**Kick-off: low-profile high-voltage digital servo**

Our customer is a brand that sells radio-control parts online. It needs a strong, quick hobby servo to steer 1/10 cars and move the control surfaces of model aircraft. Its returns are mostly stripped teeth and water inside. We plan 30,000 a year.

**Fit**
- Drops through a 41 x 21 mm opening in a thin plate, tipped in lead end first; 8 mm is free beyond that end below the plate.
- Four mounting screws on 48 x 10 mm.
- At most 26 mm below the mounting face and 41 mm high overall; at most 55 g.
- Takes standard horns: 25-tooth spline, 5.9 mm across, M3 screw.
- Lead of at least 230 mm with the usual three-way 2.54 mm servo plug.

**Performance**
- Runs on 6 to 8.4 V; the receiver wiring allows 4 A.
- At 8.4 V: 1.33 N m at stall and 545°/s (60° in 0.11 s).
- Lifts 2.3 kg continuously on a 20 mm horn, which is 0.45 N m.
- Travel of ±90°. If control is lost, the servo must survive driving itself against its end stops at full torque.
- No more than 1° of free play at the horn.

**Use**
- -10 to +60 °C, with splashes, mud and wet grass.
- Stalls last a few seconds, often in a crash.
- The repair bench must be able to change any gear without soldering.

**Cost and making**
It will sell at about $35, so aim for a works cost of $13. We mould small plastics, and turn, mill and cut gears in small metal parts. Our finest gear hob is module 0.3, and we cannot hone a bore after hardening.

The designer's answer:

## What 1.33 N m does inside a 20 mm case

On a 20 mm horn, stall is 1,330 / 20 = 66 N of side load. On an output wheel of 7.75 mm pitch radius it is 1,330 / 7.75 = 172 N at the teeth. The 41 x 21 opening sets a body of 40.5 x 20.5, so strength has to come from tooth size and face width, not from larger wheels.

## Where the motor stands

I choose a bought coreless motor, 15 mm across and 15 long: 27,000 rpm, 10 mN m and 3.5 A at 8.4 V. It stands upright at the end away from the output, with the gears above it.

- Laid flat, it is just as tall and needs a face gear.
- A 20 mm long motor raises everything above it by 5 mm. The spline tip goes from 36.7 to 41.7, over the limit of 41.

## 233:1 in four meshes

545°/s is 91 rpm, so 233:1 asks 21,200 rpm of the motor. Three meshes would need about 6.2:1 each. A 10-tooth, module 0.5 pinion would then drive a 31 mm wheel, wider than the case. Four meshes fit.

| Mesh | Teeth | Module | Centres, mm | Wheel face, mm | Torque on wheel at stall |
|---|---|---|---|---|---|
| Motor to first | 8:42 | 0.3 | 7.5 | 0.9 | 0.039 N m |
| First to second | 11:44 | 0.3 | 8.25 | 1.1 | 0.14 N m |
| Second to third | 12:43 | 0.3 | 8.25 | 2.3 | 0.47 N m |
| Third to output | 10:31 | 0.5 | 10.25 | 4.1 | 1.33 N m |

I allow 8.5 % loss in each mesh. The controller holds the motor's mean voltage to 6.85 V, which gives 10 x 6.85/8.4 x 233 x 0.915⁴ = 1,330 mN m.

The last mesh carries 172 / (4.1 x 0.5) = 84 MPa before tooth form, or about 250 MPa with a factor of 3. That is half the yield of 7075 aluminium. Module 0.3 there would give about 420 MPa, too close to yield for a part that meets crashes. The third wheel is worse off: 470 / 6.45 = 73 N on 2.3 x 0.3 mm gives about 320 MPa with the same factor, or 63 % of yield. What a crash adds through the horn isn't shown. It has to be measured before release, and decides whether that wheel must be wider or of steel.

First and third gears share a 2 mm pin, so the train folds back over itself. The second gear's pin would run into the motor pinion, whose axis is only 0.75 mm away. It therefore stands on a hood over that pinion, and the second wheel has a hollow hub that fits over the hood.

## Holding gear centres in moulded nylon

The gears run between a deck and the top cover. Two 1.8 mm spigots on the deck enter a hole and a slot in the cover. Each moulding forms its bearing, bush and pin seats and its spigot features in one mould half, tuned on first shots to 0.02 mm.

The centre pin pushes on the cover with about 145 N. Directly on nylon, less the pin's chamfer, that is 145 / (2 x 1.35) = 54 MPa; a 5 x 1.8 brass bush, which bears on 1.4 mm of its length, brings it to 21 MPa.

## Output shaft, stops and feedback

Wheel, journal and spline are one piece on two 6 x 10 x 2.5 ball bearings. The lower one sits inside the wheel, on a boss of the deck, which saves height. Its worst load is about 180 N, from tooth and horn forces together. It acts 2.75 mm above the plate and bends the boss to about 18 MPa at its foot.

A 2.5 mm steel pin in the wheel, at 5.4 mm radius, meets blocks in the cover at ±95°. Stall puts 1,330 / 5.4 = 246 N on it. The blocks leave room for the upper bearing and meet only the outer 1.5 mm of the pin, so the nylon bears 246 / (1.5 x 2.05) = 80 MPa. If the controller's voltage limit fails too, 80 x 8.4 / 6.85 = 98 MPa is more than warm, damp nylon bears. Each block needs a steel pad to spread it, its size to be worked out with the blow of the running rotor added.

A potentiometer under the output reads the angle directly. A magnetic encoder would not wear, but the price aim rules it out. The potentiometer's slit blade springs 0.08 mm in its slot, so it adds no play.

## Heat out, water kept out

The lasting 0.45 N m needs 2.75 mN m from the motor: 0.96 A through 2.4 Ω, or 2.2 W. Stall makes 6.85² / 2.4 = 20 W, so after 2 s the controller falls back to the lasting torque.

Stall protection rests on the controller; there is no fuse. If it fails, 8.4² / 2.4 = 29 W can start a fire: the board needs a fuse that bears 2 s stalls but not lasting ones, its rating to be worked out.

A straight reversal at 21,200 rpm would add the motor's own 6.6 V: (6.85 + 6.6) / 2.4 = 5.6 A, all of it from the receiver when the supply is down to 6.85 V. The controller therefore shorts the motor first, which draws nothing from the receiver, until the potentiometer shows less than 100°/s. The motor's own voltage is then 6.6 x 100/545 = 1.2 V, and the reversal draws (6.85 + 1.2) / 2.4 = 3.4 A. At that speed the shorted motor holds back only 10/3.5 x 1.2/2.4 x 233 / 0.915⁴ = 475 mN m at the output, and a stronger load would keep it turning faster. If the output stops slowing above 100°/s, the controller therefore drives against it with a lower voltage, which together with the motor's own makes 8.05 V: again 3.4 A. The delay is to be tested, also under such a load.

An aluminium band round the middle of the case has two saddles that take the motor's heat through paste. A whole aluminium case would cool better, but the three nylon mouldings weigh about 13 g and would double. The servo would reach 59 g, with three deep pieces to mill. Mass and price both decide for one band.

Each seam has a rubber ring. At the band, 0.7 mm cord lies in 0.55 mm of room, a 21 % squeeze. The shaft, the six outer screws and the lead are sealed too.

## What each piece is made of

| Piece | Material | Process and what it asks |
|---|---|---|
| Top cover, gear deck, bottom cover | PA6-GF30 | Injection moulded; draft, walls mostly 1.2 to 2.3 mm |
| Band | Aluminium 6063-T6 | Sawn box section, milled, anodised |
| Output gear | Aluminium 7075-T6 | Turned, hobbed, spline broached, hard anodised |
| Three wheels | Aluminium 7075-T6 | Turned, hobbed, hard anodised; teeth cut thinner for the coat |
| Three pinions | 42CrMo4 | Hobbed, hardened; bores reamed first, as we cannot hone |
| Motor pinion | 42CrMo4, toughened | Turned, hobbed, pressed on |
| Three bushes | Brass C360 | Turned |
| Grommet | NBR | Moulded |
| Control board | FR4 | 0.8 mm, notched round the motor |
| Label, pad | PET, foam | Die-cut |
| Motor, potentiometer, bearings, pins, screws, rings, lead, plugs | – | Bought |

Steel wheels would wear less but weigh 2.8 times as much. Steel goes where it counts, in the pinions, whose teeth mesh most often.

## Wires, assembly and repair

The board lies under the potentiometer. Three lead cores and three potentiometer wires are soldered to it. The two motor wires end in 0.8 mm plugs for 4 A, which go into sockets in the board from below. The floor of the case, 0.3 mm under them, keeps them in. Each wire is about 7 mm long and the other's socket is 10 mm away, so they cannot be swapped.

1. Motor and potentiometer go under the deck; pins and gears go on top.
2. The top cover, with its bearing and bushes, comes down over them and takes two screws from above.
3. The band follows from below, then the wired board, the motor's two plugs and the bottom cover.
4. Four 2 x 24 screws pass inside the band and deck into the top cover.

For repair, six screws release the top cover. The four gears on the deck lift out and no wire is touched. The motor pinion is pressed on its shaft, so changing it means a new motor. Soldered motor wires would leave the bench two joints to make. With plugs, the same six screws free the band and the bottom cover, and the motor comes out downward after two more screws, which lie under the gears; the new one needs fresh paste. What the plugs cost has still to be worked out.

## Check against the brief

| Target | Verdict |
|---|---|
| 41 x 21 opening, 48 x 10 screws | Met: body 40.5 x 20.5; the grommet stands 3.1 proud and tips in first |
| 26 mm below mounting face, 41 overall | Met: 22.9 and 36.7 |
| 55 g | Met: 46 g |
| Horn spline and M3 screw | Met: 25 teeth, 5.9 mm across; M3 thread to 5 mm deep |
| Lead 230 mm, three-way plug | Met: 265 mm, 2.54 mm pitch |
| 6 to 8.4 V, 4 A | Voltage met; 4 A not shown. At 20 °C it draws at most 6.85 / 2.4 = 2.9 A when stalled and 3.4 A on reversal, but at -10 °C copper resists 12 % less: 3.2 and 3.8 A, before the motor's tolerance. If that takes reversals past 4 A, the controller must lower their voltage limit in the cold; reversals still to be tested |
| 1.33 N m, 545°/s | To be tested; calculated 1.33 N m, and 566°/s before friction |
| 0.45 N m lasting, stalls of a few seconds | To be tested for temperature |
| ±90°, stops take stall | Travel met; stops missed, as 98 MPa is too high for warm, damp nylon; still to be tested from full speed, teeth included |
| 1° free play | Estimated at 0.8°; to be tested |
| -10 to +60 °C, splashes | To be tested |
| Any gear changed without soldering | Met: the motor pinion comes with a new motor, which plugs in |
| $13 | Not costed, which must be done before release; served by moulded covers, sawn band stock and the potentiometer |

Trade-offs I accept:
- 0.02 mm on moulded seats is closer than usual moulding and must be proved on first articles.
- Pinion bores move in hardening, so each one is gauged.
- The stop pin's hole leaves a floor of only 0.4 mm at its thinnest.
- Only the grommet's grip keeps a pull on the lead from the solder joints. It needs a pull test.

Open points, not yet in the model:
- Fuse and stop pads: no release without them.
- Tooth wear: the aluminium tooth flanks yield slightly at the first stalls and bed in. Repeated stalls will wear them. A stall test must show how many they bear within 1° of free play; if too few, the third wheel and output gear need wider faces or steel.

design.py (build123d, millimetres) builds the pieces and their assembly, and ends with product, the parts list, where each made piece names the folder of its shop programs. Its other words: bodies: what moves as one, the first standing still; joins: how the copies of a body hold; joints: a tree, each at 0 in the pose drawn; couples: gears, screws, belts and cables; cables: drawn only; order: each copy with the way it comes from, and how far; show: about six seconds of the product at work; stands: false if it is held, hung or bolted down; mounted: what a wall, door or bench holds; part_of: the larger machine; yearly: how many are made in a year; spec: the ratings, loads, sizes and flows of such a product; drives: what moves each axis; tools: tool points with their payload; tolerances: datums, sizes and fits that matter, by piece. Part 1 of 2:

FILE: design.py
"""Low-profile digital high-voltage servo: coreless motor, four spur meshes, 25-tooth output spline."""
import math
from typing import NamedTuple

from build123d import *


# Case. Every name that ends in Z, Z0 or Z1 is a level above the floor.
BODY_L, BODY_W, BODY_H, CORNER_R = 40.5, 20.5, 31.0, 0.8
BAND_Z0, DECK_Z0, COVER_Z0 = 6.0, 13.7, 20.2
DRAFT, SEAM_DRAFT, SHUT_OFF, STEP_TAPER = 1.0, 0.6, 3.0, 30
DRAFT_STOCK, SLIP = 0.1, 0.04  # what a boss loses to its draft, and the play of a slip fit
OUTPUT_X = -10.0
WALL, ROOF = 1.25, 1.2
BORE_L, BORE_W, BORE_R = BODY_L - 2 * WALL, BODY_W - 2 * WALL, 1.9  # inside of band and top cover
LIP_PLAY, LIP_H, COVER_LIP_H, LEAD_IN = 0.05, 1.8, 0.9, 0.3
SPIGOT_X, SPIGOT_Y, SPIGOT_D, SPIGOT_H, SPIGOT_PLAY, SPIGOT_CORE_Z = 4.2, 7.7, 1.8, 2.0, 0.01, 27.2  # two spigots of the deck, a push fit in the top cover, set it to the deck
ROOM_L, ROOM_W, COLUMN_R = 36.0, 16.0, 1.8  # inside of deck and bottom cover

# Screws
CASE_SCREW_X, CASE_SCREW_Y, CASE_SCREW_Z = 17.1, 7.1, 3.0
CASE_SCREW_D, CASE_SCREW_L, CASE_SCREW_HOLE, CASE_SCREW_SEAT_D = 2.0, 24.0, 2.2, 4.0
TOP_SCREW_X, TOP_SCREW_Y, TOP_SCREW_Z, TOP_SCREW_SEAT_D, TOP_SCREW_TURN = -2.75, 8.1, 29.8, 3.8, 20
TOP_HEAD_D, TOP_HEAD_H = 3.0, 0.7  # thin pan head of a precision screw
TOP_SCREW_PITCH, SEAT_CAP_R = 0.6, 2.9  # the caps wall the screws' seats off from the gears
SMALL_SCREW_D, SMALL_SCREW_HOLE, SMALL_BOSS_R, TOP_SCREW_L, POT_SCREW_L = 1.7, 1.9, 1.7, 14.0, 6.0
PILOT, TIP_ROOM = 0.8, 0.7  # core hole of a thread-forming screw, as a share of its size, and room past its tip

# Top cover
EAR_SPAN, EAR_W, EAR_Z0, EAR_T, EAR_R = 54.0, 19.4, 22.9, 2.5, 2.0
MOUNT_PITCH, MOUNT_D, MOUNT_SLOT, SLOT_LIP_R = (48.0, 10.0), 4.5, 2.4, 0.3  # standard servo bay, holes on 48 x 10
EAR_RIB_SPAN, EAR_RIB_W, EAR_RIB_H = 50.6, 1.0, 0.5
COVER_DRAFT, COVE_R, EDGE_R, BLEND_R = 1.5, 0.9, 0.3, 0.2
SHOULDER_Z, SHOULDER_CHAMFER, SHOULDER_KNEE_X, SHOULDER_END_Z = 28.9, 1.9, 3.0, 27.2
PLATEAU_R, SLOPE_X, SLOPE_ANGLE, CREST_R = 9.35, 15.2, 38, 2.0
PANEL_X, PANEL_L, PANEL_W, PANEL_DEPTH = 17.4, 3.0, 16.4, 0.25
BOSS_D, BOSS_H, BOSS_STEP_D, BOSS_STEP_H = 13.0, 1.25, 11.0, 0.15
BOSS_RIBS, BOSS_RIB_R, BOSS_RIB_L, BOSS_RIB_W, BOSS_RIB_H, BOSS_RIB_END_H = 6, 8.5, 3.0, 0.8, 1.0, 0.25
FRAME_X, FRAME_L, FRAME_W, FRAME_H = 7.9, 11.7, 17.3, 1.0
LABEL_L, LABEL_W, LABEL_T, LABEL_R, LABEL_RECESS = 10.0, 15.7, 0.2, 0.5, 0.3
RIB_T, RIB_Z = 0.9, 28.7
STOP_Z, STOP_CORE_X, STOP_CORE_Y, STOP_CORE_D = 25.8, -6.2, 6.9, 2.0

# Bottom cover, grommet and lead
TAPER_Z, TAPER_ANGLE, STEP_Z, STEP_R = 2.3, 13, 1.3, 2.2
FLOOR_T, SEAT_BOSS_R, SEAT_BOSS_Z, MOTOR_RIB_GAP = 1.2, 3.1, 4.3, 13.2
LEAD_Z, CORE_D, LEAD_WEB, LEAD_L = 4.6, 1.2, 0.5, 265.0
FLANGE_W, FLANGE_H, FLANGE_T, NOSE_W, NOSE_H, NOSE_L, NOSE_TAPER = 6.4, 3.9, 1.1, 5.6, 3.3, 2.0, 11
NOTCH_L, NOTCH_W, NOTCH_MOUTH, NOTCH_SQUEEZE, INNER_FLANGE_T = 6.0, 4.8, 5.1, 0.2, 0.9
PLUG_L, PLUG_W, PLUG_H, PLUG_PITCH, CONTACT_L, CONTACT_W = 14.0, 7.9, 2.6, 2.54, 12.0, 1.6  # JR servo plug
PLUG_BEVEL, PLUG_MOUTH, LATCH_L, LATCH_W, CONTACT_X, CRIMP_L, SOCKET_L, POST_W = 0.6, 0.9, 2.5, 1.2, 1.0, 3.0, 6.0, 0.64

# Band
SADDLE_X0, SADDLE_X1, SADDLE_GAP, SADDLE_DEPTH, SADDLE_PLAY = 3.2, 14.4, 12.4, 2.1, 0.2

# Gear deck
PLATE_Z0, PLATE_Z1, THRUST_Z, BUSH_PAD_D = 16.5, 18.5, 18.7, 7.6
HOOD_D, HOOD_Z, HOOD_ROOM_D, HOOD_ROOM_Z, GEAR_ROOM = 6.4, 23.6, 4.0, 20.6, 0.12
CRADLE_Z, CRADLE_L, CRADLE_T, SEAT_PLAY = 14.2, 10.0, 1.0, 0.1
PEG_XS, PEG_Y, PEG_D = (-14.0, 1.0), 6.6, 1.8
PEG_TIP_D, PEG_TIP_L, PEG_TIP_PRESS = 1.0, 1.4, 0.08  # two of the pegs end in tips that stick in holes of the board


class Teeth(NamedTuple):
    """Involute spur teeth, and the levels between which they stand."""
    module: float
    count: int
    shift: float
    backlash: float
    z0: float
    z1: float
    pressure_angle: float = 20
    addendum: float = 1

    @property
    def pitch_r(self):
        return self.module * self.count / 2

    @property
    def tip_r(self):
        return self.pitch_r + self.module * (self.addendum + self.shift)

    @property
    def root_r(self):
        return self.pitch_r - self.module * (1.25 - self.shift)

    @property
    def width(self):
        return self.z1 - self.z0


class Bush(NamedTuple):
    """A brass bush for one end of a gear pin."""
    d: float
    pin_d: float

    @property
    def bore(self):
        return self.pin_d + BUSH_PLAY


# The two loaded meshes have stout 25 degree teeth. The wheels are cut thinner by what their hard anodising adds;
# the backlash that is left comes off the steel pinion in the loaded meshes, and off the wheel in the light ones.
LOADED_ANGLE, LIGHT_SHIFT, LOADED_SHIFT, END_PLAY, TIP_GAP = 25, 0.45, 0.15, 0.15, 0.2
COAT_GROWTH, LIGHT_BACKLASH, LOADED_BACKLASH = 0.025, 0.05, 0.02
MOTOR_PINION = Teeth(0.3, 8, LIGHT_SHIFT, 0, 18.3, 20.3, addendum=0.9)
FIRST_WHEEL = Teeth(0.3, 42, -LIGHT_SHIFT, COAT_GROWTH + LIGHT_BACKLASH, 18.8, 19.7)
FIRST_PINION = Teeth(0.3, 11, LIGHT_SHIFT, 0, FIRST_WHEEL.z1, 21.4)
SECOND_WHEEL = Teeth(0.3, 44, -LIGHT_SHIFT, COAT_GROWTH + LIGHT_BACKLASH, 20.0, 21.1)
SECOND_PINION = Teeth(0.3, 12, LOADED_SHIFT, LOADED_BACKLASH, 25.5, 28.2, LOADED_ANGLE)
THIRD_WHEEL = Teeth(0.3, 43, -LOADED_SHIFT, COAT_GROWTH, 25.8, 28.1, LOADED_ANGLE)
THIRD_PINION = Teeth(0.5, 10, LOADED_SHIFT, LOADED_BACKLASH, FIRST_PINION.z1, THIRD_WHEEL.z0, LOADED_ANGLE)
OUTPUT_WHEEL = Teeth(0.5, 31, -LOADED_SHIFT, COAT_GROWTH, THIRD_PINION.z0, 25.5, LOADED_ANGLE)
CENTRE_X = OUTPUT_X + OUTPUT_WHEEL.pitch_r + THIRD_PINION.pitch_r
SECOND_X = CENTRE_X + THIRD_WHEEL.pitch_r + SECOND_PINION.pitch_r
MOTOR_X = CENTRE_X + FIRST_WHEEL.pitch_r + MOTOR_PINION.pitch_r
STUB_PROUD, STUB_PRESS, FLANK_PRESS, ROOT_PLAY, STUB_LEAD, BREAK = 0.1, 0.015, 0.005, 0.04, 0.2, 0.1  # a pinion's stub in its wheel
HUB_D, HUB_BORE = 8.8, 7.0  # tall hub of the second wheel
CENTRE_PIN_D, CENTRE_PIN_L, SHORT_PIN_D, SHORT_PIN_L, PIN_Z1 = 2.0, 13.0, 1.5, 8.0, 29.9
PIN_PLAY, BUSH_PLAY = 0.03, 0.01  # of the pinions, whose bores move in the quench, and of the bushes on their pins
PIN_PRESS, STOP_PIN_PRESS, MOTOR_PRESS, BLADE_PRESS = 0.015, 0.01, 0.01, 0.08
POCKET_PRESS, SEAT_PRESS, JOURNAL_PLAY = 0.01, 0.03, 0.01  # the bearings' outer rings are pressed in, and their inner rings slide on
CENTRE_BUSH, SHORT_BUSH = Bush(5.0, CENTRE_PIN_D), Bush(3.0, SHORT_PIN_D)
BUSH_L, BUSH_PRESS, BUSH_WALL = 1.8, 0.03, 1.2
BUSH_Z0 = SECOND_PINION.z1 + END_PLAY

# Output shaft, its bearings and its stops
BEARING_BORE, BEARING_D, BEARING_W, RING_T = 6.0, 10.0, 2.5, 0.5  # MR106
LOWER_BEARING_Z, UPPER_BEARING_Z, SHOULDER_D, RELIEF_D, RELIEF = 20.0, 28.45, 6.7, 9.0, 0.2
OUTPUT_HUB_D, OUTPUT_TURN, SHAFT_PLAY, SHAFT_HOLE = 12.6, 180, 0.1, 6.3  # a tooth, not a gap, stands outside the stop pin
SPLINE_TEETH, SPLINE_D, SPLINE_ROOT_D, SPLINE_Z0, SPLINE_Z1 = 25, 5.9, 5.4, 33.1, 36.7  # Futaba 25T horn spline
FLUTE_ANGLE, FLUTE_LAND = 90, 0.12  # its straight-sided serration
HORN_SCREW_D, HORN_SINK_D, SPLINE_CHAMFER = 3.0, 3.7, 0.3  # M3 horn screw
HORN_PITCH, HORN_THREAD_L, HORN_DRILL_L = 0.5, 5.0, 6.5
BLADE_W, BLADE_SLIT, BLADE_SLIT_L, SLOT_L, SLOT_R, SLOT_Z = 2.0, 0.6, 5.5, 5.0, 0.8, 25.0
STOP_PIN_D, STOP_PIN_R, STOP_PIN_L, STOP_PIN_Z, STOP_ANGLE, TRAVEL = 2.5, 5.4, 5.0, 23.1, 95, 90

# Motor, potentiometer and board
MOTOR_D, MOTOR_L, MOTOR_NOSE_D, MOTOR_NOSE_L, MOTOR_SHAFT_D = 15.0, 15.0, 5.0, 0.8, 1.0
MOTOR_SCREW_D, MOTOR_SCREW_L, MOTOR_SCREW_Y, MOTOR_SCREW_HOLE, MOTOR_THREAD_L = 1.6, 4.0, 5.0, 1.8, 2.6
MOTOR_HEAD_D, MOTOR_HEAD_H = 3.2, 1.3  # ISO 7045
CAN_T, CAP_T, FACE_T, CUP_T, AIR_GAP, ANVIL_HOLE = 0.8, 1.8, 3.0, 0.6, 0.2, 1.6
TAB_Y, TAB_Z, TAB_ROOT, TAB_L, TAB_W, TAB_T = 3.0, 2.2, 5.0, 1.6, 1.2, 0.3
POT_W, POT_H, POT_SHAFT_D, POT_SHAFT_HOLE, POT_LUG_X, POT_LUG_Y, POT_LUG_T = 11.0, 4.5, 4.0, 4.35, 7.4, 3.6, 1.5
POT_PIN_Y, POT_PIN_PITCH, POT_PIN_D, POT_PIN_L = -4.5, 2.0, 0.6, 0.8
BOARD_Z0, BOARD_T, BOARD_X0, BOARD_X1, BOARD_PLAY, BOARD_R, MOTOR_ROOM = 5.2, 0.8, -16.7, 2.4, 0.2, 1.0, 0.4
LEAD_PAD_X, LEAD_PAD_PITCH, MOTOR_PAD_X, MOTOR_PAD_Y, POT_PAD_Y, POT_PAD_D = -14.6, 2.0, -5.9, 5.2, 6.6, 0.7
MOTOR_WIRE_D, POT_WIRE_D, WIRE_BEND = 0.9, 0.6, 2.0
MOTOR_PLUG_D, MOTOR_PLUG_L, MOTOR_PLUG_PRESS, MOTOR_TAIL_D, MOTOR_TAIL_Z = 0.8, 2.8, 0.02, 1.5, 1.5  # the floor under their tails keeps the motor's plugs in
MOTOR_SOCKET_D, MOTOR_SOCKET_L, MOTOR_SOCKET_HOLE, MOTOR_COLLAR_D, MOTOR_COLLAR_T = 1.3, 3.0, 1.4, 2.0, 0.3
PAD_X, PAD_D, PAD_T, PAD_SQUEEZE = -8.4, 7.0, 3.0, 1.0

# Seals: the cord of each ring, and the room that it lies in
BAND_CORD, REBATE_W, REBATE_H, REBATE_LEAD_ANGLE = 0.7, 0.5, 1.0, 30
COVER_CORD, GROOVE_OUT, GROOVE_W, GROOVE_H = 0.6, 0.48, 0.76, 0.46
SHAFT_RING_BORE, SHAFT_CORD, GLAND_D, GLAND_H = 5.8, 0.7, 7.15, 0.85
SCREW_CORD, SCREW_GLAND_D, SCREW_GLAND_H = 0.5, 3.2, 0.4
TOP_CORD, TOP_GLAND_D, TOP_GLAND_H = 0.4, 2.65, 0.32

OUTPUT = [(OUTPUT_X, 0)]
PINS = [(CENTRE_X, 0), (SECOND_X, 0)]
MOTOR = [(MOTOR_X, 0)]
MOTOR_SCREWS = [(MOTOR_X, side * MOTOR_SCREW_Y) for side in (-1, 1)]
TOP_SCREWS = [(TOP_SCREW_X, side * TOP_SCREW_Y) for side in (-1, 1)]
CASE_SCREWS = [(end * CASE_SCREW_X, side * CASE_SCREW_Y) for end in (-1, 1) for side in (-1, 1)]
SPIGOTS = [(SPIGOT_X, side * SPIGOT_Y) for side in (-1, 1)]
POT_SCREW = [(OUTPUT_X + POT_LUG_X, POT_LUG_Y)]
PEGS = [(x, side * PEG_Y) for x in PEG_XS for side in (-1, 1)]
PEG_TIPS = [(PEG_XS[0], PEG_Y), (PEG_XS[1], -PEG_Y)]
POT_Z0 = PLATE_Z0 - POT_H
PAD_Z0 = BOARD_Z0 + PAD_SQUEEZE - PAD_T
GLAND_Z0 = UPPER_BEARING_Z + BEARING_W
REBATE_LEAD = LEAD_IN * math.tan(math.radians(REBATE_LEAD_ANGLE))
ON_BASE = (Align.CENTER, Align.CENTER, Align.MIN)


# Sketches that several pieces share

def outline(z, length, width, radius, x=0.0):
    """A rounded rectangle at level z."""
    with BuildSketch(Plane.XY.offset(z)) as plan:
        with Locations((x, 0)):
            RectangleRounded(length, width, radius)
    return plan.sketch


def bore_outline(z, out=0.0):
    """The bore of the band, grown by out all round."""
    return outline(z, BORE_L + 2 * out, BORE_W + 2 * out, BORE_R + out)


def discs(z, diameter, places):
    """Circles at level z."""
    with BuildSketch(Plane.XY.offset(z)) as plan:
        with Locations(*places):
            Circle(diameter / 2)
    return plan.sketch


def corners(z, radius):
    """Blocks in the four corners, rounded about the case screws."""
    with BuildSketch(Plane.XY.offset(z)) as plan:
        with GridLocations(2 * (CASE_SCREW_X + 2 * radius), 2 * (CASE_SCREW_Y + 2 * radius), 2, 2):
            RectangleRounded(6 * radius, 6 * radius, radius)
    return plan.sketch


def side_bosses(z, radius, x, y):
    """A boss on each long wall, rounded about (x, y) and (x, -y)."""
    with BuildSketch(Plane.XY.offset(z)) as plan:
        with Locations((x, y + radius), (x, -y - radius)):
            SlotOverall(4 * radius, 2 * radius, rotation=90)
    return plan.sketch


def section(*points):
    """Half a section, as (radius, z), to revolve about Z."""
    with BuildSketch(Plane.XZ) as half:
        Polygon(*points, align=None)
    return half.sketch


def drafted_down(plan, z, angle):
    """A plan drawn down to level z, narrowing by that angle of draft."""
    level = plan.vertices()[0].Z
    with BuildPart() as solid:
        extrude(plan, level - z, taper=angle)
        mirror(about=Plane.XY.offset(level), mode=Mode.REPLACE)
    return solid.part


def polar(radius, angle):
    return radius * math.cos(angle), radius * math.sin(angle)


def half_tooth(teeth, radius):
    """Half the angle that a tooth covers at that radius."""
    pressure = math.radians(teeth.pressure_angle)
    thickness = teeth.module * (math.pi / 2 + 2 * teeth.shift * math.tan(pressure)) - teeth.backlash
    there = math.acos(min(1.0, teeth.pitch_r * math.cos(pressure) / radius))
    return thickness / (2 * teeth.pitch_r) + math.tan(pressure) - pressure - math.tan(there) + there


def tooth_gaps(teeth, z, turn=0):
    """The gaps between the teeth at level z; the first tooth lies at the angle turn from +X. Wheels have round roots."""
    base_r = teeth.pitch_r * math.cos(math.radians(teeth.pressure_angle))
    is_wheel = teeth.shift < 0
    foot_r = max(base_r, teeth.root_r + 0.4 * teeth.module) if is_wheel else base_r
    fillet_r = foot_r if is_wheel else teeth.root_r  # the hob rounds the pinions' roots too
    out_r = teeth.pitch_r + teeth.module * (1.2 + teeth.shift)

    def flank(radius, side):
        return polar(radius, side * (math.pi / teeth.count - half_tooth(teeth, radius)))

    with BuildSketch() as gap:
        with BuildLine():
            ThreePointArc(flank(fillet_r, -1), (teeth.root_r, 0), flank(fillet_r, 1))
            for side in (-1, 1):
                if foot_r > fillet_r:
                    Line(flank(fillet_r, side), flank(foot_r, side))
                ThreePointArc(flank(foot_r, side), flank((foot_r + out_r) / 2, side), flank(out_r, side))
            Polyline(flank(out_r, -1), (out_r + 2 * teeth.module, 0), flank(out_r, 1))
        make_face()
    with BuildSketch(Plane.XY.offset(z)) as gaps:
        with PolarLocations(0, teeth.count, start_angle=turn + 180 / teeth.count):
            add(gap.sketch)
    return gaps.sketch


def notch_points(pinion):
    """The notched hole of a wheel, which grips its pinion's stub teeth on their tips and flanks; seven points a notch."""
    inner, outer = pinion.root_r + ROOT_PLAY, pinion.pitch_r - STUB_PRESS
    flank = [(r, half_tooth(pinion, r) - FLANK_PRESS / r) for r in (inner, (inner + outer) / 2, outer)]
    steps = [(r, -a) for r, a in flank] + [(outer, 0)] + flank[::-1]
    return [polar(r, 2 * math.pi * k / pinion.count + a) for k in range(pinion.count) for r, a in steps]


def notched_hole(pinion):
    points = notch_points(pinion)
    with BuildSketch() as hole:
        with BuildLine():
            for n in range(0, len(points), 7):
                Line(points[n - 1], points[n])
                for start in (n, n + 2, n + 4):
                    ThreePointArc(*points[start:start + 3])
        make_face()
    return hole.sketch


def stub_funnel(pinion, z, way):
    """The countersink at level z that leads a stub into its notched hole, upward (1) or downward (-1)."""
    mouth = pinion.pitch_r + BREAK
    with BuildPart() as funnel:
        revolve(section((0, z), (mouth, z), (0, z + way * mouth)), Axis.Z)
    return funnel.part


def spline_points(radius):
    """The outline of the serration, four points a flute, from its root out to that radius."""
    root, lean = SPLINE_ROOT_D / 2, math.radians(FLUTE_ANGLE / 2)
    foot = Vector(root, FLUTE_LAND / 2)
    along = Vector(*polar(1, lean))
    top = foot + along * (math.sqrt(radius ** 2 - foot.cross(along).Z ** 2) - foot.dot(along))
    flute = [Vector(top.X, -top.Y), Vector(foot.X, -foot.Y), foot, top]
    return [tuple(point.rotate(Axis.Z, 360 * k / SPLINE_TEETH))[:2] for k in range(SPLINE_TEETH) for point in flute]


def roof_line(inset):
    """Side view of the top cover's shoulder, inset from its skin."""
    end, top = BODY_L / 2, SHOULDER_Z - inset
    corner = SHOULDER_CHAMFER - end + inset * math.tan(math.radians(22.5))
    with BuildSketch(Plane.XZ) as side:
        with BuildLine():
            Polyline((end, SHOULDER_END_Z - inset), (end + 1, 0), (-end - 1, 0), (-end - 1, top - corner - end - 1), (corner, top), (SHOULDER_KNEE_X, top))
            TangentArc((SHOULDER_KNEE_X, top), (end, SHOULDER_END_Z - inset), tangent=(1, 0))
        make_face()
    return side.sketch


def above_slope(drop):
    """Side view of all that lies above the slope at the motor end, lowered by drop."""
    end, fall = BODY_L / 2 + 1, math.tan(math.radians(SLOPE_ANGLE))
    with BuildSketch(Plane.XZ) as side:
        Polygon((SLOPE_X - 1, BODY_H + fall - drop), (end, BODY_H - (end - SLOPE_X) * fall - drop), (end, BODY_H + 2), align=None)
    return side.sketch


def plateau(z, inset):
    """Plan of the raised top, round about the output."""
    with BuildSketch(Plane.XY.offset(z)) as plan:
        with Locations(*OUTPUT):
            Circle(PLATEAU_R - inset)
            Rectangle(BODY_L / 2 - OUTPUT_X - EDGE_R - inset, 2 * (PLATEAU_R - inset), align=(Align.MIN, Align.CENTER))
    return plan.sketch


# Case

def gear_room():
    """The hollow of the top cover, round its bosses and ribs."""
    back, stop_y = polar(STOP_PIN_R, math.radians(STOP_ANGLE))
    stop_x = OUTPUT_X - back
    with BuildPart() as room:
        extrude(bore_outline(COVER_Z0), BODY_H - COVER_Z0, taper=DRAFT)
        extrude(roof_line(ROOF), BODY_W, both=True, mode=Mode.INTERSECT)
        extrude(plateau(EAR_Z0, WALL), BODY_H - ROOF - EAR_Z0, taper=DRAFT)
        extrude(above_slope(ROOF / math.cos(math.radians(SLOPE_ANGLE))), BODY_W, both=True, mode=Mode.SUBTRACT)
        # Screw columns
        add(drafted_down(corners(BODY_H, COLUMN_R + DRAFT_STOCK), COVER_Z0, SEAM_DRAFT), mode=Mode.SUBTRACT)
        for x, y in (TOP_SCREWS[1], SPIGOTS[1]):
            add(drafted_down(side_bosses(BODY_H, SMALL_BOSS_R + DRAFT_STOCK, x, y), COVER_Z0, SEAM_DRAFT), mode=Mode.SUBTRACT)
        extrude(discs(COVER_Z0, 2 * (THIRD_WHEEL.tip_r + TIP_GAP + DRAFT_STOCK), PINS[:1]), UPPER_BEARING_Z - COVER_Z0, taper=SEAM_DRAFT)
        add(drafted_down(side_bosses(BODY_H, SEAT_CAP_R, TOP_SCREW_X, TOP_SCREW_Y), UPPER_BEARING_Z, DRAFT), mode=Mode.SUBTRACT)
        # Bosses of the bearing and the bushes, tied to each other and to the walls
        add(drafted_down(discs(BODY_H, BOSS_D, OUTPUT), UPPER_BEARING_Z, DRAFT), mode=Mode.SUBTRACT)
        for place, bush in zip(PINS, (CENTRE_BUSH, SHORT_BUSH)):
            add(drafted_down(discs(BODY_H, bush.d + 2 * BUSH_WALL, [place]), UPPER_BEARING_Z, DRAFT), mode=Mode.SUBTRACT)
        with BuildSketch(Plane.XY.offset(BODY_H)):
            with Locations(*OUTPUT):
                Rectangle(SECOND_X - OUTPUT_X, RIB_T, align=(Align.MIN, Align.CENTER))
            with Locations(*PINS):
                Rectangle(RIB_T, BODY_W)
        extrude(amount=RIB_Z - BODY_H, mode=Mode.SUBTRACT)
        # The two cored blocks that cradle the stop pin, and the output wheel's way past the columns
        with BuildSketch(Plane.XY.offset(BODY_H), mode=Mode.PRIVATE) as stops:
            with Locations((stop_x, 0)):
                Rectangle(TOP_SCREW_X - stop_x, BODY_W, align=(Align.MIN, Align.CENTER))
            add(discs(0, BEARING_D + RELIEF, OUTPUT), mode=Mode.SUBTRACT)
            add(discs(0, 2 * (THIRD_WHEEL.tip_r + 2 * TIP_GAP), PINS[:1]), mode=Mode.SUBTRACT)
        add(drafted_down(stops.sketch, STOP_Z, SEAM_DRAFT), mode=Mode.SUBTRACT)
        extrude(discs(STOP_Z, STOP_PIN_D + SLIP, [(stop_x, stop_y), (stop_x, -stop_y)]), UPPER_BEARING_Z - STOP_Z)
        extrude(discs(STOP_Z, STOP_CORE_D, [(STOP_CORE_X, STOP_CORE_Y), (STOP_CORE_X, -STOP_CORE_Y)]), BODY_H - ROOF - STOP_Z, taper=DRAFT)
        extrude(discs(COVER_Z0, 2 * (OUTPUT_WHEEL.tip_r + TIP_GAP), OUTPUT), STOP_Z - COVER_Z0, taper=SEAM_DRAFT)
        # Seats of the bearing, the shaft seal and the bushes
        bore = (BEARING_D - SEAT_PRESS) / 2
        with BuildPart(mode=Mode.PRIVATE) as seat:
            revolve(section((0, UPPER_BEARING_Z), (bore + BREAK, UPPER_BEARING_Z), (bore, UPPER_BEARING_Z + LEAD_IN), (bore, GLAND_Z0),
                            (GLAND_D / 2, GLAND_Z0), (GLAND_D / 2, GLAND_Z0 + GLAND_H), (0, GLAND_Z0 + GLAND_H)), Axis.Z)
        with Locations(*OUTPUT):
            add(seat.part)
        for place, bush in zip(PINS, (CENTRE_BUSH, SHORT_BUSH)):
            extrude(discs(UPPER_BEARING_Z, bush.d - BUSH_PRESS, [place]), BUSH_Z0 + BUSH_L - UPPER_BEARING_Z)
        # A hole and a slot for the deck's spigots, cored out above them
        with BuildSketch(Plane.XY.offset(COVER_Z0)):
            with Locations(SPIGOTS[0]):
                Circle((SPIGOT_D + SPIGOT_PLAY) / 2)
            with Locations(SPIGOTS[1]):
                SlotCenterToCenter(RELIEF, SPIGOT_D + SPIGOT_PLAY, rotation=90)
        extrude(amount=SPIGOT_H + LEAD_IN)
        extrude(discs(COVER_Z0, SPIGOT_D - DRAFT_STOCK, SPIGOTS), SPIGOT_CORE_Z - COVER_Z0, taper=DRAFT)
    return room.part


def make_top_cover():
    with BuildPart() as panel:
        extrude(outline(EAR_Z0, PANEL_L, PANEL_W, LABEL_R, PANEL_X), BODY_H - EAR_Z0)
        extrude(above_slope(PANEL_DEPTH), BODY_W, both=True, mode=Mode.INTERSECT)
    with BuildPart() as ears:
        with BuildSketch(Plane.XY.offset(EAR_Z0)) as plan:
            RectangleRounded(EAR_SPAN, EAR_W, EAR_R)
            with GridLocations(*MOUNT_PITCH, 2, 2):
                Circle(MOUNT_D / 2, mode=Mode.SUBTRACT)
            with GridLocations(EAR_SPAN, MOUNT_PITCH[1], 2, 2):
                Rectangle(EAR_SPAN - MOUNT_PITCH[0], MOUNT_SLOT, mode=Mode.SUBTRACT)
            fillet([corner for corner in plan.vertices() if abs(abs(corner.Y) - MOUNT_PITCH[1] / 2) < MOUNT_SLOT / 2 + BREAK], SLOT_LIP_R)
        extrude(amount=EAR_T)
        draft(ears.faces().sort_by(Axis.Z)[1:-1], Plane.XY.offset(EAR_Z0), DRAFT)
        fillet(ears.faces().sort_by(Axis.Z)[-1].edges(), BLEND_R)
    with BuildPart() as raised:
        extrude(plateau(EAR_Z0 + EAR_T, 0), BODY_H - EAR_Z0 - EAR_T, taper=SEAM_DRAFT)
        extrude(above_slope(0), BODY_W, both=True, mode=Mode.SUBTRACT)
        fillet(raised.faces().sort_by(Axis.Z)[-1].edges().sort_by(Axis.X)[-1], CREST_R)
        fillet(raised.faces().sort_by(Axis.Z)[-1].edges().sort_by(Axis.X)[:-1], EDGE_R)
    with BuildPart() as ribs:
        with BuildSketch(Plane.XY.offset(BODY_H)):
            with PolarLocations(BOSS_RIB_R - BOSS_RIB_L / 2, BOSS_RIBS):
                RectangleRounded(BOSS_RIB_L, BOSS_RIB_W, EDGE_R)
        extrude(amount=BOSS_RIB_H, taper=SHUT_OFF)
        revolve(section((BOSS_D / 2 - EDGE_R, BODY_H + BOSS_RIB_H), (PLATEAU_R, BODY_H + BOSS_RIB_H), (PLATEAU_R, BODY_H + BOSS_RIB_END_H), (BOSS_RIB_R, BODY_H + BOSS_RIB_END_H)),
                Axis.Z, mode=Mode.SUBTRACT)
    with BuildSketch(Plane.XY.offset(EAR_Z0)) as skirt:
        Rectangle(BODY_L, BODY_W)
        with GridLocations(BODY_L, BODY_W, 2, 2):
            Circle(COVE_R, mode=Mode.SUBTRACT)
    room, thread_end = gear_room(), CASE_SCREW_Z + CASE_SCREW_L - CASE_SCREW_D / 2
    with BuildPart() as cover:
        # Body, cut to the line of its shoulder; plateau and slope
        extrude(outline(EAR_Z0, BODY_L, BODY_W, CORNER_R), BODY_H - EAR_Z0, taper=COVER_DRAFT)
        extrude(roof_line(0), BODY_W, both=True, mode=Mode.INTERSECT)
        fillet([edge for edge in cover.edges() if edge.bounding_box().min.Z > EAR_Z0 + EAR_T], BLEND_R)
        add(raised.part)
        add(panel.part, mode=Mode.SUBTRACT)
        # Output boss with its ribs, and the frame of the label
        extrude(discs(BODY_H, BOSS_D, OUTPUT), BOSS_H, taper=DRAFT)
        fillet(cover.faces().sort_by(Axis.Z)[-1].edges(), BLEND_R)
        extrude(discs(BODY_H + BOSS_H, BOSS_STEP_D, OUTPUT), BOSS_STEP_H, taper=STEP_TAPER)
        with Locations(*OUTPUT):
            add(ribs.part)
        extrude(outline(BODY_H, FRAME_L, FRAME_W, LABEL_R, FRAME_X), FRAME_H, taper=SHUT_OFF)
        fillet(cover.edges().filter_by_position(Axis.Z, BODY_H + FRAME_H - BREAK / 10, BODY_H + FRAME_H + BREAK / 10).filter_by_position(Axis.X, 0, BODY_L), BLEND_R)
        extrude(outline(BODY_H + FRAME_H, LABEL_L + 2 * SEAT_PLAY, LABEL_W + 2 * SEAT_PLAY, LABEL_R, FRAME_X), -LABEL_RECESS, mode=Mode.SUBTRACT)
        # Seats of the top screws and their rings
        extrude(discs(SHOULDER_Z, TOP_SCREW_SEAT_D - DRAFT_STOCK, TOP_SCREWS), TOP_SCREW_Z - SHOULDER_Z)
        add(drafted_down(discs(BODY_H + DRAFT_STOCK, TOP_SCREW_SEAT_D + DRAFT_STOCK, TOP_SCREWS), TOP_SCREW_Z, DRAFT), mode=Mode.SUBTRACT)
        extrude(discs(TOP_SCREW_Z, TOP_GLAND_D, TOP_SCREWS), -TOP_GLAND_H, mode=Mode.SUBTRACT)
        # Ears with their ribs and slotted holes, and the skirt under them with its coved corners
        add(ears.part)
        extrude(outline(EAR_Z0 + EAR_T, EAR_RIB_SPAN, EAR_RIB_W, EDGE_R), EAR_RIB_H, taper=SHUT_OFF)
        add(drafted_down(skirt.sketch, COVER_Z0, SEAM_DRAFT))
        # Hollow and holes
        add(room, mode=Mode.SUBTRACT)
        extrude(discs(GLAND_Z0, SHAFT_HOLE, OUTPUT), BEARING_W, mode=Mode.SUBTRACT)
        extrude(discs(COVER_Z0, SMALL_SCREW_HOLE + DRAFT_STOCK, TOP_SCREWS), TOP_SCREW_Z - COVER_Z0, taper=SEAM_DRAFT, mode=Mode.SUBTRACT)
        extrude(discs(COVER_Z0, PILOT * CASE_SCREW_D, CASE_SCREWS), thread_end - COVER_Z0, mode=Mode.SUBTRACT)
        extrude(discs(thread_end, PILOT * CASE_SCREW_D, CASE_SCREWS), CASE_SCREW_D / 2 + TIP_ROOM, taper=SHUT_OFF, mode=Mode.SUBTRACT)
    return cover.part


def deck_room(z, pegs):
    """Plan of the deck's hollow at level z, round its columns and the roots of its pegs (underneath) or spigots (on top)."""
    with BuildSketch(Plane.XY.offset(z)) as plan:
        Rectangle(ROOM_L, ROOM_W)
        add(corners(0, COLUMN_R), mode=Mode.SUBTRACT)
        add(side_bosses(0, SMALL_BOSS_R, TOP_SCREW_X, TOP_SCREW_Y), mode=Mode.SUBTRACT)
        for x, y, diameter in [(x, PEG_Y, PEG_D) for x in PEG_XS] if pegs else [(SPIGOT_X, SPIGOT_Y, SPIGOT_D)]:
            add(side_bosses(0, (diameter + DRAFT_STOCK) / 2, x, y), mode=Mode.SUBTRACT)
    return plan.sketch


def first_wheel_room():
    """What the first wheel needs beside the hood; it opens the hood's window to the motor pinion."""
    foot = FIRST_WHEEL.tip_r + GEAR_ROOM
    lintel = foot + (HOOD_ROOM_Z + RELIEF - PLATE_Z1) * math.tan(math.radians(SHUT_OFF))
    top = lintel + (HOOD_Z - HOOD_ROOM_Z - RELIEF) * math.tan(math.radians(DRAFT))
    with BuildPart() as room:
        revolve(section((0, PLATE_Z1), (foot, PLATE_Z1), (lintel, HOOD_ROOM_Z + RELIEF), (top, HOOD_Z), (0, HOOD_Z)), Axis.Z)
    return room.part.moved(Location(PINS[0]))


def motor_pocket(z):
    """The hollow of the motor's cradle, up to level z."""
    with BuildPart() as pocket:
        extrude(discs(CRADLE_Z, MOTOR_D + 3 * SEAT_PLAY, MOTOR), z - CRADLE_Z, taper=DRAFT)
    return pocket.part


def make_deck():
    lip_z = DECK_Z0 - LIP_H
    with BuildPart() as hood:
        extrude(discs(PLATE_Z1, HOOD_D, PINS[1:]), HOOD_Z - PLATE_Z1, taper=DRAFT)
        add(first_wheel_room(), mode=Mode.SUBTRACT)
    with BuildPart() as lips:
        extrude(bore_outline(COVER_Z0, -SEAT_PLAY), COVER_LIP_H, taper=SHUT_OFF)
        extrude(corners(COVER_Z0, COLUMN_R + RELIEF), COVER_LIP_H, mode=Mode.SUBTRACT)
        for x in (TOP_SCREW_X, SPIGOT_X):
            extrude(side_bosses(COVER_Z0, SMALL_BOSS_R + RELIEF, x, TOP_SCREW_Y - 1), COVER_LIP_H, mode=Mode.SUBTRACT)
    with BuildPart() as groove:
        extrude(bore_outline(COVER_Z0, GROOVE_OUT + GROOVE_W / 2), -GROOVE_H)
        extrude(bore_outline(COVER_Z0, GROOVE_OUT - GROOVE_W / 2), -GROOVE_H, mode=Mode.SUBTRACT)
    # The seat of the centre bush has a floor only where it stands clear of the motor
    with BuildPart() as window:
        extrude(discs(PLATE_Z0, CENTRE_BUSH.d - BUSH_PRESS, PINS[:1]), THRUST_Z - PLATE_Z0)
        add(motor_pocket(THRUST_Z), mode=Mode.INTERSECT)
    with BuildPart() as deck:
        # Frame with a lip for the band and lips for the top cover; the plate lies between its two hollows
        add(drafted_down(outline(COVER_Z0, BODY_L, BODY_W, CORNER_R), DECK_Z0, SEAM_DRAFT))
        extrude(bore_outline(DECK_Z0, -LIP_PLAY), -LIP_H)
        chamfer(deck.faces().sort_by(Axis.Z)[0].edges(), LEAD_IN)
        add(lips.part)
        add(groove.part, mode=Mode.SUBTRACT)
        add(drafted_down(deck_room(COVER_Z0 + COVER_LIP_H, False), PLATE_Z1, DRAFT), mode=Mode.SUBTRACT)
        extrude(deck_room(lip_z, True), PLATE_Z0 - lip_z, taper=SEAM_DRAFT, mode=Mode.SUBTRACT)
        # On top: spigots, boss of the lower bearing, hood over the motor pinion
        extrude(discs(COVER_Z0, SPIGOT_D, SPIGOTS), SPIGOT_H)
        chamfer(deck.edges().group_by(Axis.Z)[-1], LEAD_IN)
        extrude(discs(PLATE_Z1, BEARING_BORE - JOURNAL_PLAY, OUTPUT), LOWER_BEARING_Z + BEARING_W - PLATE_Z1)
        chamfer(deck.faces().sort_by(Axis.Z)[-1].edges(), LEAD_IN)
        extrude(discs(PLATE_Z1, SHOULDER_D + 2 * DRAFT_STOCK, OUTPUT), LOWER_BEARING_Z - PLATE_Z1, taper=DRAFT)
        add(hood.part)
        # Underneath: cradle of the motor, pocket and screw boss of the potentiometer, pad under the bush, pegs that carry the board
        add(drafted_down(discs(PLATE_Z0, MOTOR_D + 2 * (SEAT_PLAY + CRADLE_T), MOTOR), CRADLE_Z, DRAFT))
        add(drafted_down(outline(PLATE_Z0, CRADLE_L, BORE_W - 1, EDGE_R, MOTOR_X), CRADLE_Z, DRAFT))
        pocket = POT_W + 2 * SEAT_PLAY
        add(drafted_down(outline(PLATE_Z0, pocket + 2 * CRADLE_T, pocket + 2 * CRADLE_T, CRADLE_T, OUTPUT_X), CRADLE_Z, DRAFT))
        add(drafted_down(discs(PLATE_Z0, 2 * SMALL_BOSS_R, POT_SCREW), POT_Z0 + POT_LUG_T, SEAM_DRAFT))
        with Locations((POT_SCREW[0][0], POT_LUG_Y, CRADLE_Z)):
            Box(2 * SMALL_BOSS_R, 2 * (SMALL_BOSS_R - RELIEF), PLATE_Z0 - CRADLE_Z, align=(Align.MIN, Align.CENTER, Align.MIN))
        add(drafted_down(discs(PLATE_Z0, BUSH_PAD_D, PINS[:1]), PLATE_Z0 - CRADLE_T, DRAFT))
        add(motor_pocket(PLATE_Z0), mode=Mode.SUBTRACT)
        extrude(outline(CRADLE_Z, pocket, pocket, LABEL_R, OUTPUT_X), PLATE_Z0 - CRADLE_Z, taper=SEAM_DRAFT, mode=Mode.SUBTRACT)
        add(drafted_down(discs(lip_z, PEG_D, PEGS), BOARD_Z0 + BOARD_T, DRAFT))
        extrude(discs(BOARD_Z0 + BOARD_T, PEG_TIP_D + PEG_TIP_PRESS, PEG_TIPS), -PEG_TIP_L)
        chamfer(deck.edges().group_by(Axis.Z)[0], LEAD_IN)
        # Holes
        extrude(discs(PLATE_Z0, MOTOR_NOSE_D + SLIP, MOTOR), MOTOR_NOSE_L + RELIEF, mode=Mode.SUBTRACT)
        extrude(discs(PLATE_Z0, HOOD_ROOM_D, MOTOR), HOOD_ROOM_Z - PLATE_Z0, taper=DRAFT, mode=Mode.SUBTRACT)
        extrude(discs(PLATE_Z0, MOTOR_SCREW_HOLE, MOTOR_SCREWS), PLATE_Z1 - PLATE_Z0, mode=Mode.SUBTRACT)
        extrude(discs(PLATE_Z0, POT_SHAFT_HOLE, OUTPUT), HOOD_Z - PLATE_Z0, taper=SEAM_DRAFT, mode=Mode.SUBTRACT)
        extrude(discs(THRUST_Z, CENTRE_BUSH.d - BUSH_PRESS, PINS[:1]), -BUSH_L, mode=Mode.SUBTRACT)
        add(window.part, mode=Mode.SUBTRACT)
        extrude(discs(PIN_Z1, SHORT_PIN_D - PIN_PRESS, PINS[1:]), -SHORT_PIN_L, mode=Mode.SUBTRACT)
        extrude(discs(lip_z, CASE_SCREW_HOLE, CASE_SCREWS), COVER_Z0 - lip_z, mode=Mode.SUBTRACT)
        extrude(discs(COVER_Z0, PILOT * SMALL_SCREW_D, TOP_SCREWS), TOP_SCREW_Z - TOP_SCREW_L - TIP_ROOM - COVER_Z0, mode=Mode.SUBTRACT)
        extrude(discs(POT_Z0, PILOT * SMALL_SCREW_D, POT_SCREW), POT_SCREW_L + TIP_ROOM, mode=Mode.SUBTRACT)
    return deck.part


# The two openings of the band, as (middle, length), before and behind its saddles
BAND_OPENINGS = [((x0 + x1) / 2, x1 - x0) for x0, x1 in ((-BORE_L / 2, SADDLE_X0), (SADDLE_X1, BORE_L / 2))]


def make_band():
    """Two saddles take the motor's heat to the outside. The band goes on one way only: end for end, they meet the deck's pegs."""
    height = DECK_Z0 - BAND_Z0
    with BuildPart() as band:
        extrude(outline(0, BODY_L, BODY_W, CORNER_R), height)
        for x, length in BAND_OPENINGS:
            extrude(outline(0, length, BORE_W, BORE_R, x), height, mode=Mode.SUBTRACT)
        Box(BORE_L, SADDLE_GAP, height, align=ON_BASE, mode=Mode.SUBTRACT)
        # Thermal paste fills the play round the motor; like the gears' grease it is left undrawn
        extrude(discs(0, MOTOR_D + 2 * SADDLE_PLAY, MOTOR), height, mode=Mode.SUBTRACT)
        for z in (0, height - SADDLE_DEPTH):
            extrude(bore_outline(z), SADDLE_DEPTH, mode=Mode.SUBTRACT)
        for z in (0, height - REBATE_H):
            extrude(bore_outline(z, REBATE_W), REBATE_H, mode=Mode.SUBTRACT)
        # Lead-ins for the two seals
        extrude(bore_outline(0, REBATE_W + REBATE_LEAD), LEAD_IN, taper=REBATE_LEAD_ANGLE, mode=Mode.SUBTRACT)
        add(drafted_down(bore_outline(height, REBATE_W + REBATE_LEAD), height - LEAD_IN, REBATE_LEAD_ANGLE), mode=Mode.SUBTRACT)
    return band.part


def grommet_notch():
    """Through the end wall and the lip of the bottom cover."""
    with BuildSketch(Plane.XY.offset(BAND_Z0 + LIP_H)) as notch:
        with Locations((-BODY_L / 2, 0)):
            Rectangle(NOTCH_L, NOTCH_MOUTH)
    return drafted_down(notch.sketch, 2 * LEAD_Z - BAND_Z0, SHUT_OFF)


def make_bottom_cover():
    lip_z, lean = BAND_Z0 + LIP_H, (BAND_Z0 - TAPER_Z) * math.tan(math.radians(DRAFT))
    with BuildPart() as room:
        with BuildSketch(Plane.XY.offset(lip_z), mode=Mode.PRIVATE) as mouth:
            Rectangle(ROOM_L, ROOM_W)
            add(corners(0, COLUMN_R), mode=Mode.SUBTRACT)
        add(drafted_down(mouth.sketch, FLOOR_T, SEAM_DRAFT))
        extrude(corners(FLOOR_T, SEAT_BOSS_R), SEAT_BOSS_Z - FLOOR_T, taper=DRAFT, mode=Mode.SUBTRACT)
        # Ribs that steady the motor and stop the board, and the seat of the pad
        with BuildSketch(Plane.XY.offset(FLOOR_T)):
            with Locations(*MOTOR):
                with GridLocations(2 * (MOTOR_X - BOARD_X1 - BOARD_PLAY) - CRADLE_T, 1, 2, 1):
                    Rectangle(CRADLE_T, BODY_W)
                Rectangle(BODY_L, MOTOR_RIB_GAP, mode=Mode.SUBTRACT)
        extrude(amount=BAND_Z0 - FLOOR_T, taper=SEAM_DRAFT, mode=Mode.SUBTRACT)
        extrude(discs(FLOOR_T, PAD_D, [(PAD_X, 0)]), PAD_Z0 - FLOOR_T, taper=DRAFT, mode=Mode.SUBTRACT)
        add(drafted_down(discs(PAD_Z0, PAD_D - 2 * CRADLE_T, [(PAD_X, 0)]), FLOOR_T, DRAFT))
    with BuildPart() as cover:
        add(drafted_down(outline(BAND_Z0, BODY_L, BODY_W, CORNER_R), TAPER_Z, DRAFT))
        add(drafted_down(outline(TAPER_Z, BODY_L - 2 * lean, BODY_W - 2 * lean, CORNER_R - lean), 0, TAPER_ANGLE))
        extrude(bore_outline(BAND_Z0, -LIP_PLAY), LIP_H)
        add(room.part, mode=Mode.SUBTRACT)
        chamfer(cover.faces().sort_by(Axis.Z)[-1].edges(), LEAD_IN)
        # Stepped corners, with the seats of the case screws and their rings
        extrude(corners(0, STEP_R), STEP_Z, taper=SHUT_OFF, mode=Mode.SUBTRACT)
        extrude(discs(STEP_Z, CASE_SCREW_SEAT_D + DRAFT_STOCK, CASE_SCREWS), CASE_SCREW_Z - STEP_Z, taper=DRAFT, mode=Mode.SUBTRACT)
        extrude(discs(CASE_SCREW_Z, SCREW_GLAND_D, CASE_SCREWS), SCREW_GLAND_H, mode=Mode.SUBTRACT)
        extrude(discs(CASE_SCREW_Z, CASE_SCREW_HOLE, CASE_SCREWS), lip_z - CASE_SCREW_Z, mode=Mode.SUBTRACT)
        add(grommet_notch(), mode=Mode.SUBTRACT)
    return cover.part


def lead_section(x):
    """Three cores and the webs that bond them."""
    with BuildSketch(Plane.YZ.offset(x)) as lead:
        with GridLocations(CORE_D, 1, 3, 1):
            Circle(CORE_D / 2)
        Rectangle(2 * CORE_D, LEAD_WEB)
    return lead.sketch


def make_grommet():
    """Along X on the lead's axis, with the outside of the case at x = 0."""
    wall, neck_h = (BODY_L - ROOM_L) / 2 + 0.05, 2 * (BAND_Z0 - LEAD_Z + NOTCH_SQUEEZE)
    with BuildPart() as grommet:
        with BuildSketch(Plane.YZ):
            RectangleRounded(FLANGE_W, FLANGE_H, LABEL_R)
        extrude(amount=-FLANGE_T)
        fillet(grommet.faces().sort_by(Axis.X)[0].edges(), BLEND_R)
        with BuildSketch(Plane.YZ.offset(-FLANGE_T)):
            RectangleRounded(NOSE_W, NOSE_H, CORNER_R)
        extrude(amount=-NOSE_L, taper=NOSE_TAPER)
        fillet(grommet.faces().sort_by(Axis.X)[0].edges(), EDGE_R)
        # Neck, the tongue that closes the gap in the cover's lip, and the inner flange
        with BuildSketch(Plane.YZ):
            Rectangle(NOTCH_W + 2 * NOTCH_SQUEEZE, neck_h)
        extrude(amount=wall)
        with Locations((wall, 0, 0)):
            Box(wall - WALL - LIP_PLAY, NOTCH_W + 2 * NOTCH_SQUEEZE, BAND_Z0 + LIP_H - LEAD_IN - LEAD_Z, align=(Align.MAX, Align.CENTER, Align.MIN))
        with BuildSketch(Plane.YZ.offset(wall)):
            RectangleRounded(FLANGE_W, FLANGE_H, LABEL_R)
        extrude(amount=INNER_FLANGE_T)
        extrude(lead_section(0), 2 * wall, both=True, mode=Mode.SUBTRACT)
    return grommet.part


def make_label():
    with BuildPart() as label:
        extrude(outline(0, LABEL_L, LABEL_W, LABEL_R), LABEL_T)
    return label.part


def make_pad():
    with BuildPart() as pad:
        Cylinder(PAD_D / 2, PAD_T, align=ON_BASE)
    return pad.part


# Gears. Each stands on z = 0, with its first tooth along +X, or along -X on the output gear.

def pinion(teeth, stub, bore_d, end_chamfer):
    """Teeth over its whole length; the lowest stub of it is turned down to the pitch circle and pressed into a wheel."""
    length, bore = stub + teeth.width, bore_d / 2
    with BuildPart() as gear:
        revolve(section((bore, 0), (teeth.pitch_r - STUB_LEAD, 0), (teeth.pitch_r, LEAD_IN), (teeth.pitch_r, stub), (teeth.tip_r, stub),
                        (teeth.tip_r, length - end_chamfer), (teeth.tip_r - end_chamfer, length), (bore, length)), Axis.Z)
        extrude(tooth_gaps(teeth, 0), length, mode=Mode.SUBTRACT)
    return gear.part


FIRST_STUB, SECOND_STUB, THIRD_STUB = FIRST_WHEEL.width + STUB_PROUD, SECOND_PINION.z0 - HOOD_Z, THIRD_WHEEL.width + STUB_PROUD
FIRST_BORE, SECOND_BORE, THIRD_BORE = CENTRE_PIN_D + PIN_PLAY, SHORT_PIN_D + PIN_PLAY, CENTRE_PIN_D + PIN_PLAY


def make_first_pinion():
    """Its wide chamfer clears the output wheel."""
    return pinion(FIRST_PINION, FIRST_STUB, FIRST_BORE, LEAD_IN)


def make_second_pinion():
    return pinion(SECOND_PINION, SECOND_STUB, SECOND_BORE, BREAK)


def make_third_pinion():
    return pinion(THIRD_PINION, THIRD_STUB, THIRD_BORE, BREAK)

def make_motor_pinion():
    with BuildPart() as gear:
        Cylinder(MOTOR_PINION.tip_r, MOTOR_PINION.width, align=ON_BASE)
        chamfer(gear.edges().filter_by(GeomType.CIRCLE).sort_by(Axis.Z)[-1], BREAK)
        extrude(discs(0, MOTOR_SHAFT_D - MOTOR_PRESS, [(0, 0)]), MOTOR_PINION.width, mode=Mode.SUBTRACT)
        extrude(tooth_gaps(MOTOR_PINION, 0), MOTOR_PINION.width, mode=Mode.SUBTRACT)
    return gear.part


def flat_wheel(teeth, its_pinion, funnel):
    with BuildPart() as gear:
        Cylinder(teeth.tip_r, teeth.width, align=ON_BASE)
        add(funnel, mode=Mode.SUBTRACT)
        extrude(notched_hole(its_pinion), teeth.width, mode=Mode.SUBTRACT)
        extrude(tooth_gaps(teeth, 0), teeth.width, mode=Mode.SUBTRACT)
    return gear.part


def make_first_wheel():
    return flat_wheel(FIRST_WHEEL, FIRST_PINION, stub_funnel(FIRST_PINION, FIRST_WHEEL.width, -1))


def make_third_wheel():
    return flat_wheel(THIRD_WHEEL, THIRD_PINION, stub_funnel(THIRD_PINION, 0, 1))


def make_second_wheel():
    """Its hub is hollow, and stands over the hood of the deck."""
    teeth = SECOND_WHEEL
    hollow, height = HOOD_Z + STUB_PROUD - teeth.z0, SECOND_PINION.z0 - teeth.z0
    with BuildPart() as gear:
        revolve(section((0, hollow), (HUB_BORE / 2, hollow), (HUB_BORE / 2, 0), (teeth.tip_r, 0), (teeth.tip_r, teeth.width), (HUB_D / 2, teeth.width),
                        (HUB_D / 2, height - LEAD_IN), (HUB_D / 2 - LEAD_IN, height), (0, height)), Axis.Z)
        add(stub_funnel(SECOND_PINION, height, -1), mode=Mode.SUBTRACT)
        extrude(notched_hole(SECOND_PINION), height, mode=Mode.SUBTRACT)
        extrude(tooth_gaps(teeth, 0), teeth.width, mode=Mode.SUBTRACT)
    return gear.part


def make_output_gear():
    """Wheel, journal and spline in one piece; z = 0 is the mouth of the lower bearing's pocket."""
    wheel_0, wheel_1, shoulder, spline_0, top, slot, pin = (z - LOWER_BEARING_Z for z in (
        OUTPUT_WHEEL.z0, OUTPUT_WHEEL.z1, UPPER_BEARING_Z - SHAFT_PLAY, SPLINE_Z0, SPLINE_Z1, SLOT_Z, STOP_PIN_Z))
    pocket, journal, tip, thread, core = (BEARING_D - POCKET_PRESS) / 2, (BEARING_BORE - JOURNAL_PLAY) / 2, OUTPUT_WHEEL.tip_r, HORN_SCREW_D / 2, (HORN_SCREW_D - HORN_PITCH) / 2
    # The flutes end on the slope that the lead of the broach leaves, well above the track of the seal
    run_out = (SPLINE_D - SPLINE_ROOT_D) / 4
    with BuildPart() as flutes:
        revolve(section((0, spline_0 + run_out), (SPLINE_ROOT_D / 2, spline_0 + run_out), (SPLINE_D / 2, spline_0 - run_out), (SHOULDER_D / 2, spline_0 - run_out),
                        (SHOULDER_D / 2, top), (0, top)), Axis.Z)
        with BuildSketch():
            Polygon(*spline_points(journal), align=None)
        extrude(amount=top, mode=Mode.SUBTRACT)
    with BuildPart() as gear:
        revolve(section((0, BEARING_W + RELIEF), (RELIEF_D / 2, BEARING_W + RELIEF), (RELIEF_D / 2, BEARING_W), (pocket, BEARING_W), (pocket, LEAD_IN), (pocket + LEAD_IN, 0),
                        (OUTPUT_HUB_D / 2, 0), (OUTPUT_HUB_D / 2, wheel_0), (tip, wheel_0), (tip, wheel_1), (SHOULDER_D / 2, wheel_1), (SHOULDER_D / 2, shoulder),
                        (journal, shoulder), (journal, spline_0 - LEAD_IN - RELIEF), (SPLINE_D / 2, spline_0 - RELIEF), (SPLINE_D / 2, top - SPLINE_CHAMFER), (SPLINE_D / 2 - SPLINE_CHAMFER, top),
                        (HORN_SINK_D / 2, top), (thread, top - HORN_SINK_D / 2 + thread), (thread, top - HORN_THREAD_L), (core, top - HORN_THREAD_L),
                        (core, top - HORN_DRILL_L), (0, top - HORN_DRILL_L - core / math.tan(math.radians(70)))), Axis.Z)
        extrude(outline(0, SLOT_L, BLADE_W - BLADE_PRESS, SLOT_R), slot, mode=Mode.SUBTRACT)
        extrude(discs(pin, STOP_PIN_D - STOP_PIN_PRESS, [(-STOP_PIN_R, 0)]), wheel_1 - pin, mode=Mode.SUBTRACT)
        extrude(tooth_gaps(OUTPUT_WHEEL, wheel_0, OUTPUT_TURN), OUTPUT_WHEEL.width, mode=Mode.SUBTRACT)
        add(flutes.part, mode=Mode.SUBTRACT)
    return gear.part


def pin_bush(size):
    """z = 0 is its thrust face, with a funnel for the pin. Its outside is knurled to hold in the nylon; it is drawn plain"""
    bore, outside = size.bore / 2, size.d / 2
    with BuildPart() as bush:
        revolve(section((bore + LEAD_IN, 0), (outside, 0), (outside, BUSH_L - LEAD_IN), (outside - LEAD_IN, BUSH_L), (bore, BUSH_L), (bore, LEAD_IN)), Axis.Z)
    return bush.part


def make_centre_bush():
    return pin_bush(CENTRE_BUSH)


def make_pin_bush():
    return pin_bush(SHORT_BUSH)


POT_PADS = [(OUTPUT_X + k * POT_PIN_PITCH, POT_PAD_Y) for k in (-1, 0, 1)]
LEAD_PADS = [(LEAD_PAD_X, k * LEAD_PAD_PITCH) for k in (1, 0, -1)]
MOTOR_PADS = [(MOTOR_PAD_X, side * MOTOR_PAD_Y) for side in (1, -1)]


def make_board():
    """The bare board: notched round the motor and two columns of the bottom cover, with holes for the deck's pegs and the motor's sockets."""
    with BuildPart() as board:
        with BuildSketch() as plan:
            with Locations((BOARD_X0, 0)):
                Rectangle(BOARD_X1 - BOARD_X0, ROOM_W - 2 * BOARD_PLAY, align=(Align.MIN, Align.CENTER))
            with GridLocations(2 * CASE_SCREW_X, 2 * CASE_SCREW_Y, 2, 2):
                RectangleRounded(2 * (COLUMN_R + BOARD_PLAY), 2 * (COLUMN_R + BOARD_PLAY), BOARD_R, mode=Mode.SUBTRACT)
            with Locations(*MOTOR):
                Circle(MOTOR_D / 2 + MOTOR_ROOM, mode=Mode.SUBTRACT)
            with Locations(*POT_PADS):
                Circle(POT_PAD_D / 2, mode=Mode.SUBTRACT)
            with Locations(*PEG_TIPS):
                Circle(PEG_TIP_D / 2, mode=Mode.SUBTRACT)
            with Locations(*MOTOR_PADS):
                Circle(MOTOR_SOCKET_HOLE / 2, mode=Mode.SUBTRACT)
        extrude(amount=BOARD_T)
    return board.part


# Bought parts

def make_motor():
    """Can, end cap, fixed magnet and solder tabs; z = 0 is its mounting face. An anvil backs the shaft up through the cap while the pinion is pressed on."""
    r, bore = MOTOR_D / 2, (MOTOR_SHAFT_D + SLIP) / 2
    magnet, foot = r - CAN_T - CUP_T - 2 * AIR_GAP, CAP_T + CUP_T + 4 * AIR_GAP - MOTOR_L
    with BuildPart() as motor:
        revolve(section((bore, MOTOR_NOSE_L), (MOTOR_NOSE_D / 2 - RELIEF, MOTOR_NOSE_L), (MOTOR_NOSE_D / 2, MOTOR_NOSE_L - RELIEF), (MOTOR_NOSE_D / 2, 0), (r - EDGE_R, 0), (r, -EDGE_R),
                        (r, EDGE_R - MOTOR_L), (r - EDGE_R, -MOTOR_L), (ANVIL_HOLE / 2, -MOTOR_L), (ANVIL_HOLE / 2, CAP_T - MOTOR_L), (r - CAN_T, CAP_T - MOTOR_L), (r - CAN_T, -FACE_T),
                        (magnet, -FACE_T), (magnet, foot), (bore, foot)), Axis.Z)
        with Locations((-TAB_ROOT, 0, -MOTOR_L)):
            Box(r, MOTOR_D, CAP_T - EDGE_R, align=(Align.MAX, Align.CENTER, Align.MIN), mode=Mode.SUBTRACT)
        with Locations(*[(-TAB_ROOT, side * TAB_Y, TAB_Z - PLATE_Z0) for side in (-1, 1)]):
            Box(TAB_L, TAB_W, TAB_T, align=(Align.MAX, Align.CENTER, Align.CENTER))
        extrude(discs(0, MOTOR_SCREW_D, [(0, -MOTOR_SCREW_Y), (0, MOTOR_SCREW_Y)]), -MOTOR_THREAD_L, mode=Mode.SUBTRACT)
    return motor.part


def make_motor_socket():
    """It stands through the board, whose underside is z = 0, with its collar beneath."""
    bore, sleeve, collar = (MOTOR_PLUG_D - MOTOR_PLUG_PRESS) / 2, MOTOR_SOCKET_D / 2, MOTOR_COLLAR_D / 2
    with BuildPart() as socket:
        revolve(section((bore, -MOTOR_COLLAR_T), (collar, -MOTOR_COLLAR_T), (collar, 0), (sleeve, 0), (sleeve, MOTOR_SOCKET_L), (bore, MOTOR_SOCKET_L)), Axis.Z)
    return socket.part


def make_motor_plug():
    """The end of a motor wire; z = 0 is the shoulder that meets the socket's collar."""
    pin, tail, foot = MOTOR_PLUG_D / 2, MOTOR_TAIL_D / 2, MOTOR_TAIL_Z - BOARD_Z0 + MOTOR_COLLAR_T
    with BuildPart() as plug:
        revolve(section((0, foot), (tail, foot), (tail, 0), (pin, 0), (pin, MOTOR_PLUG_L - BREAK), (pin - BREAK, MOTOR_PLUG_L), (0, MOTOR_PLUG_L)), Axis.Z)
    return plug.part
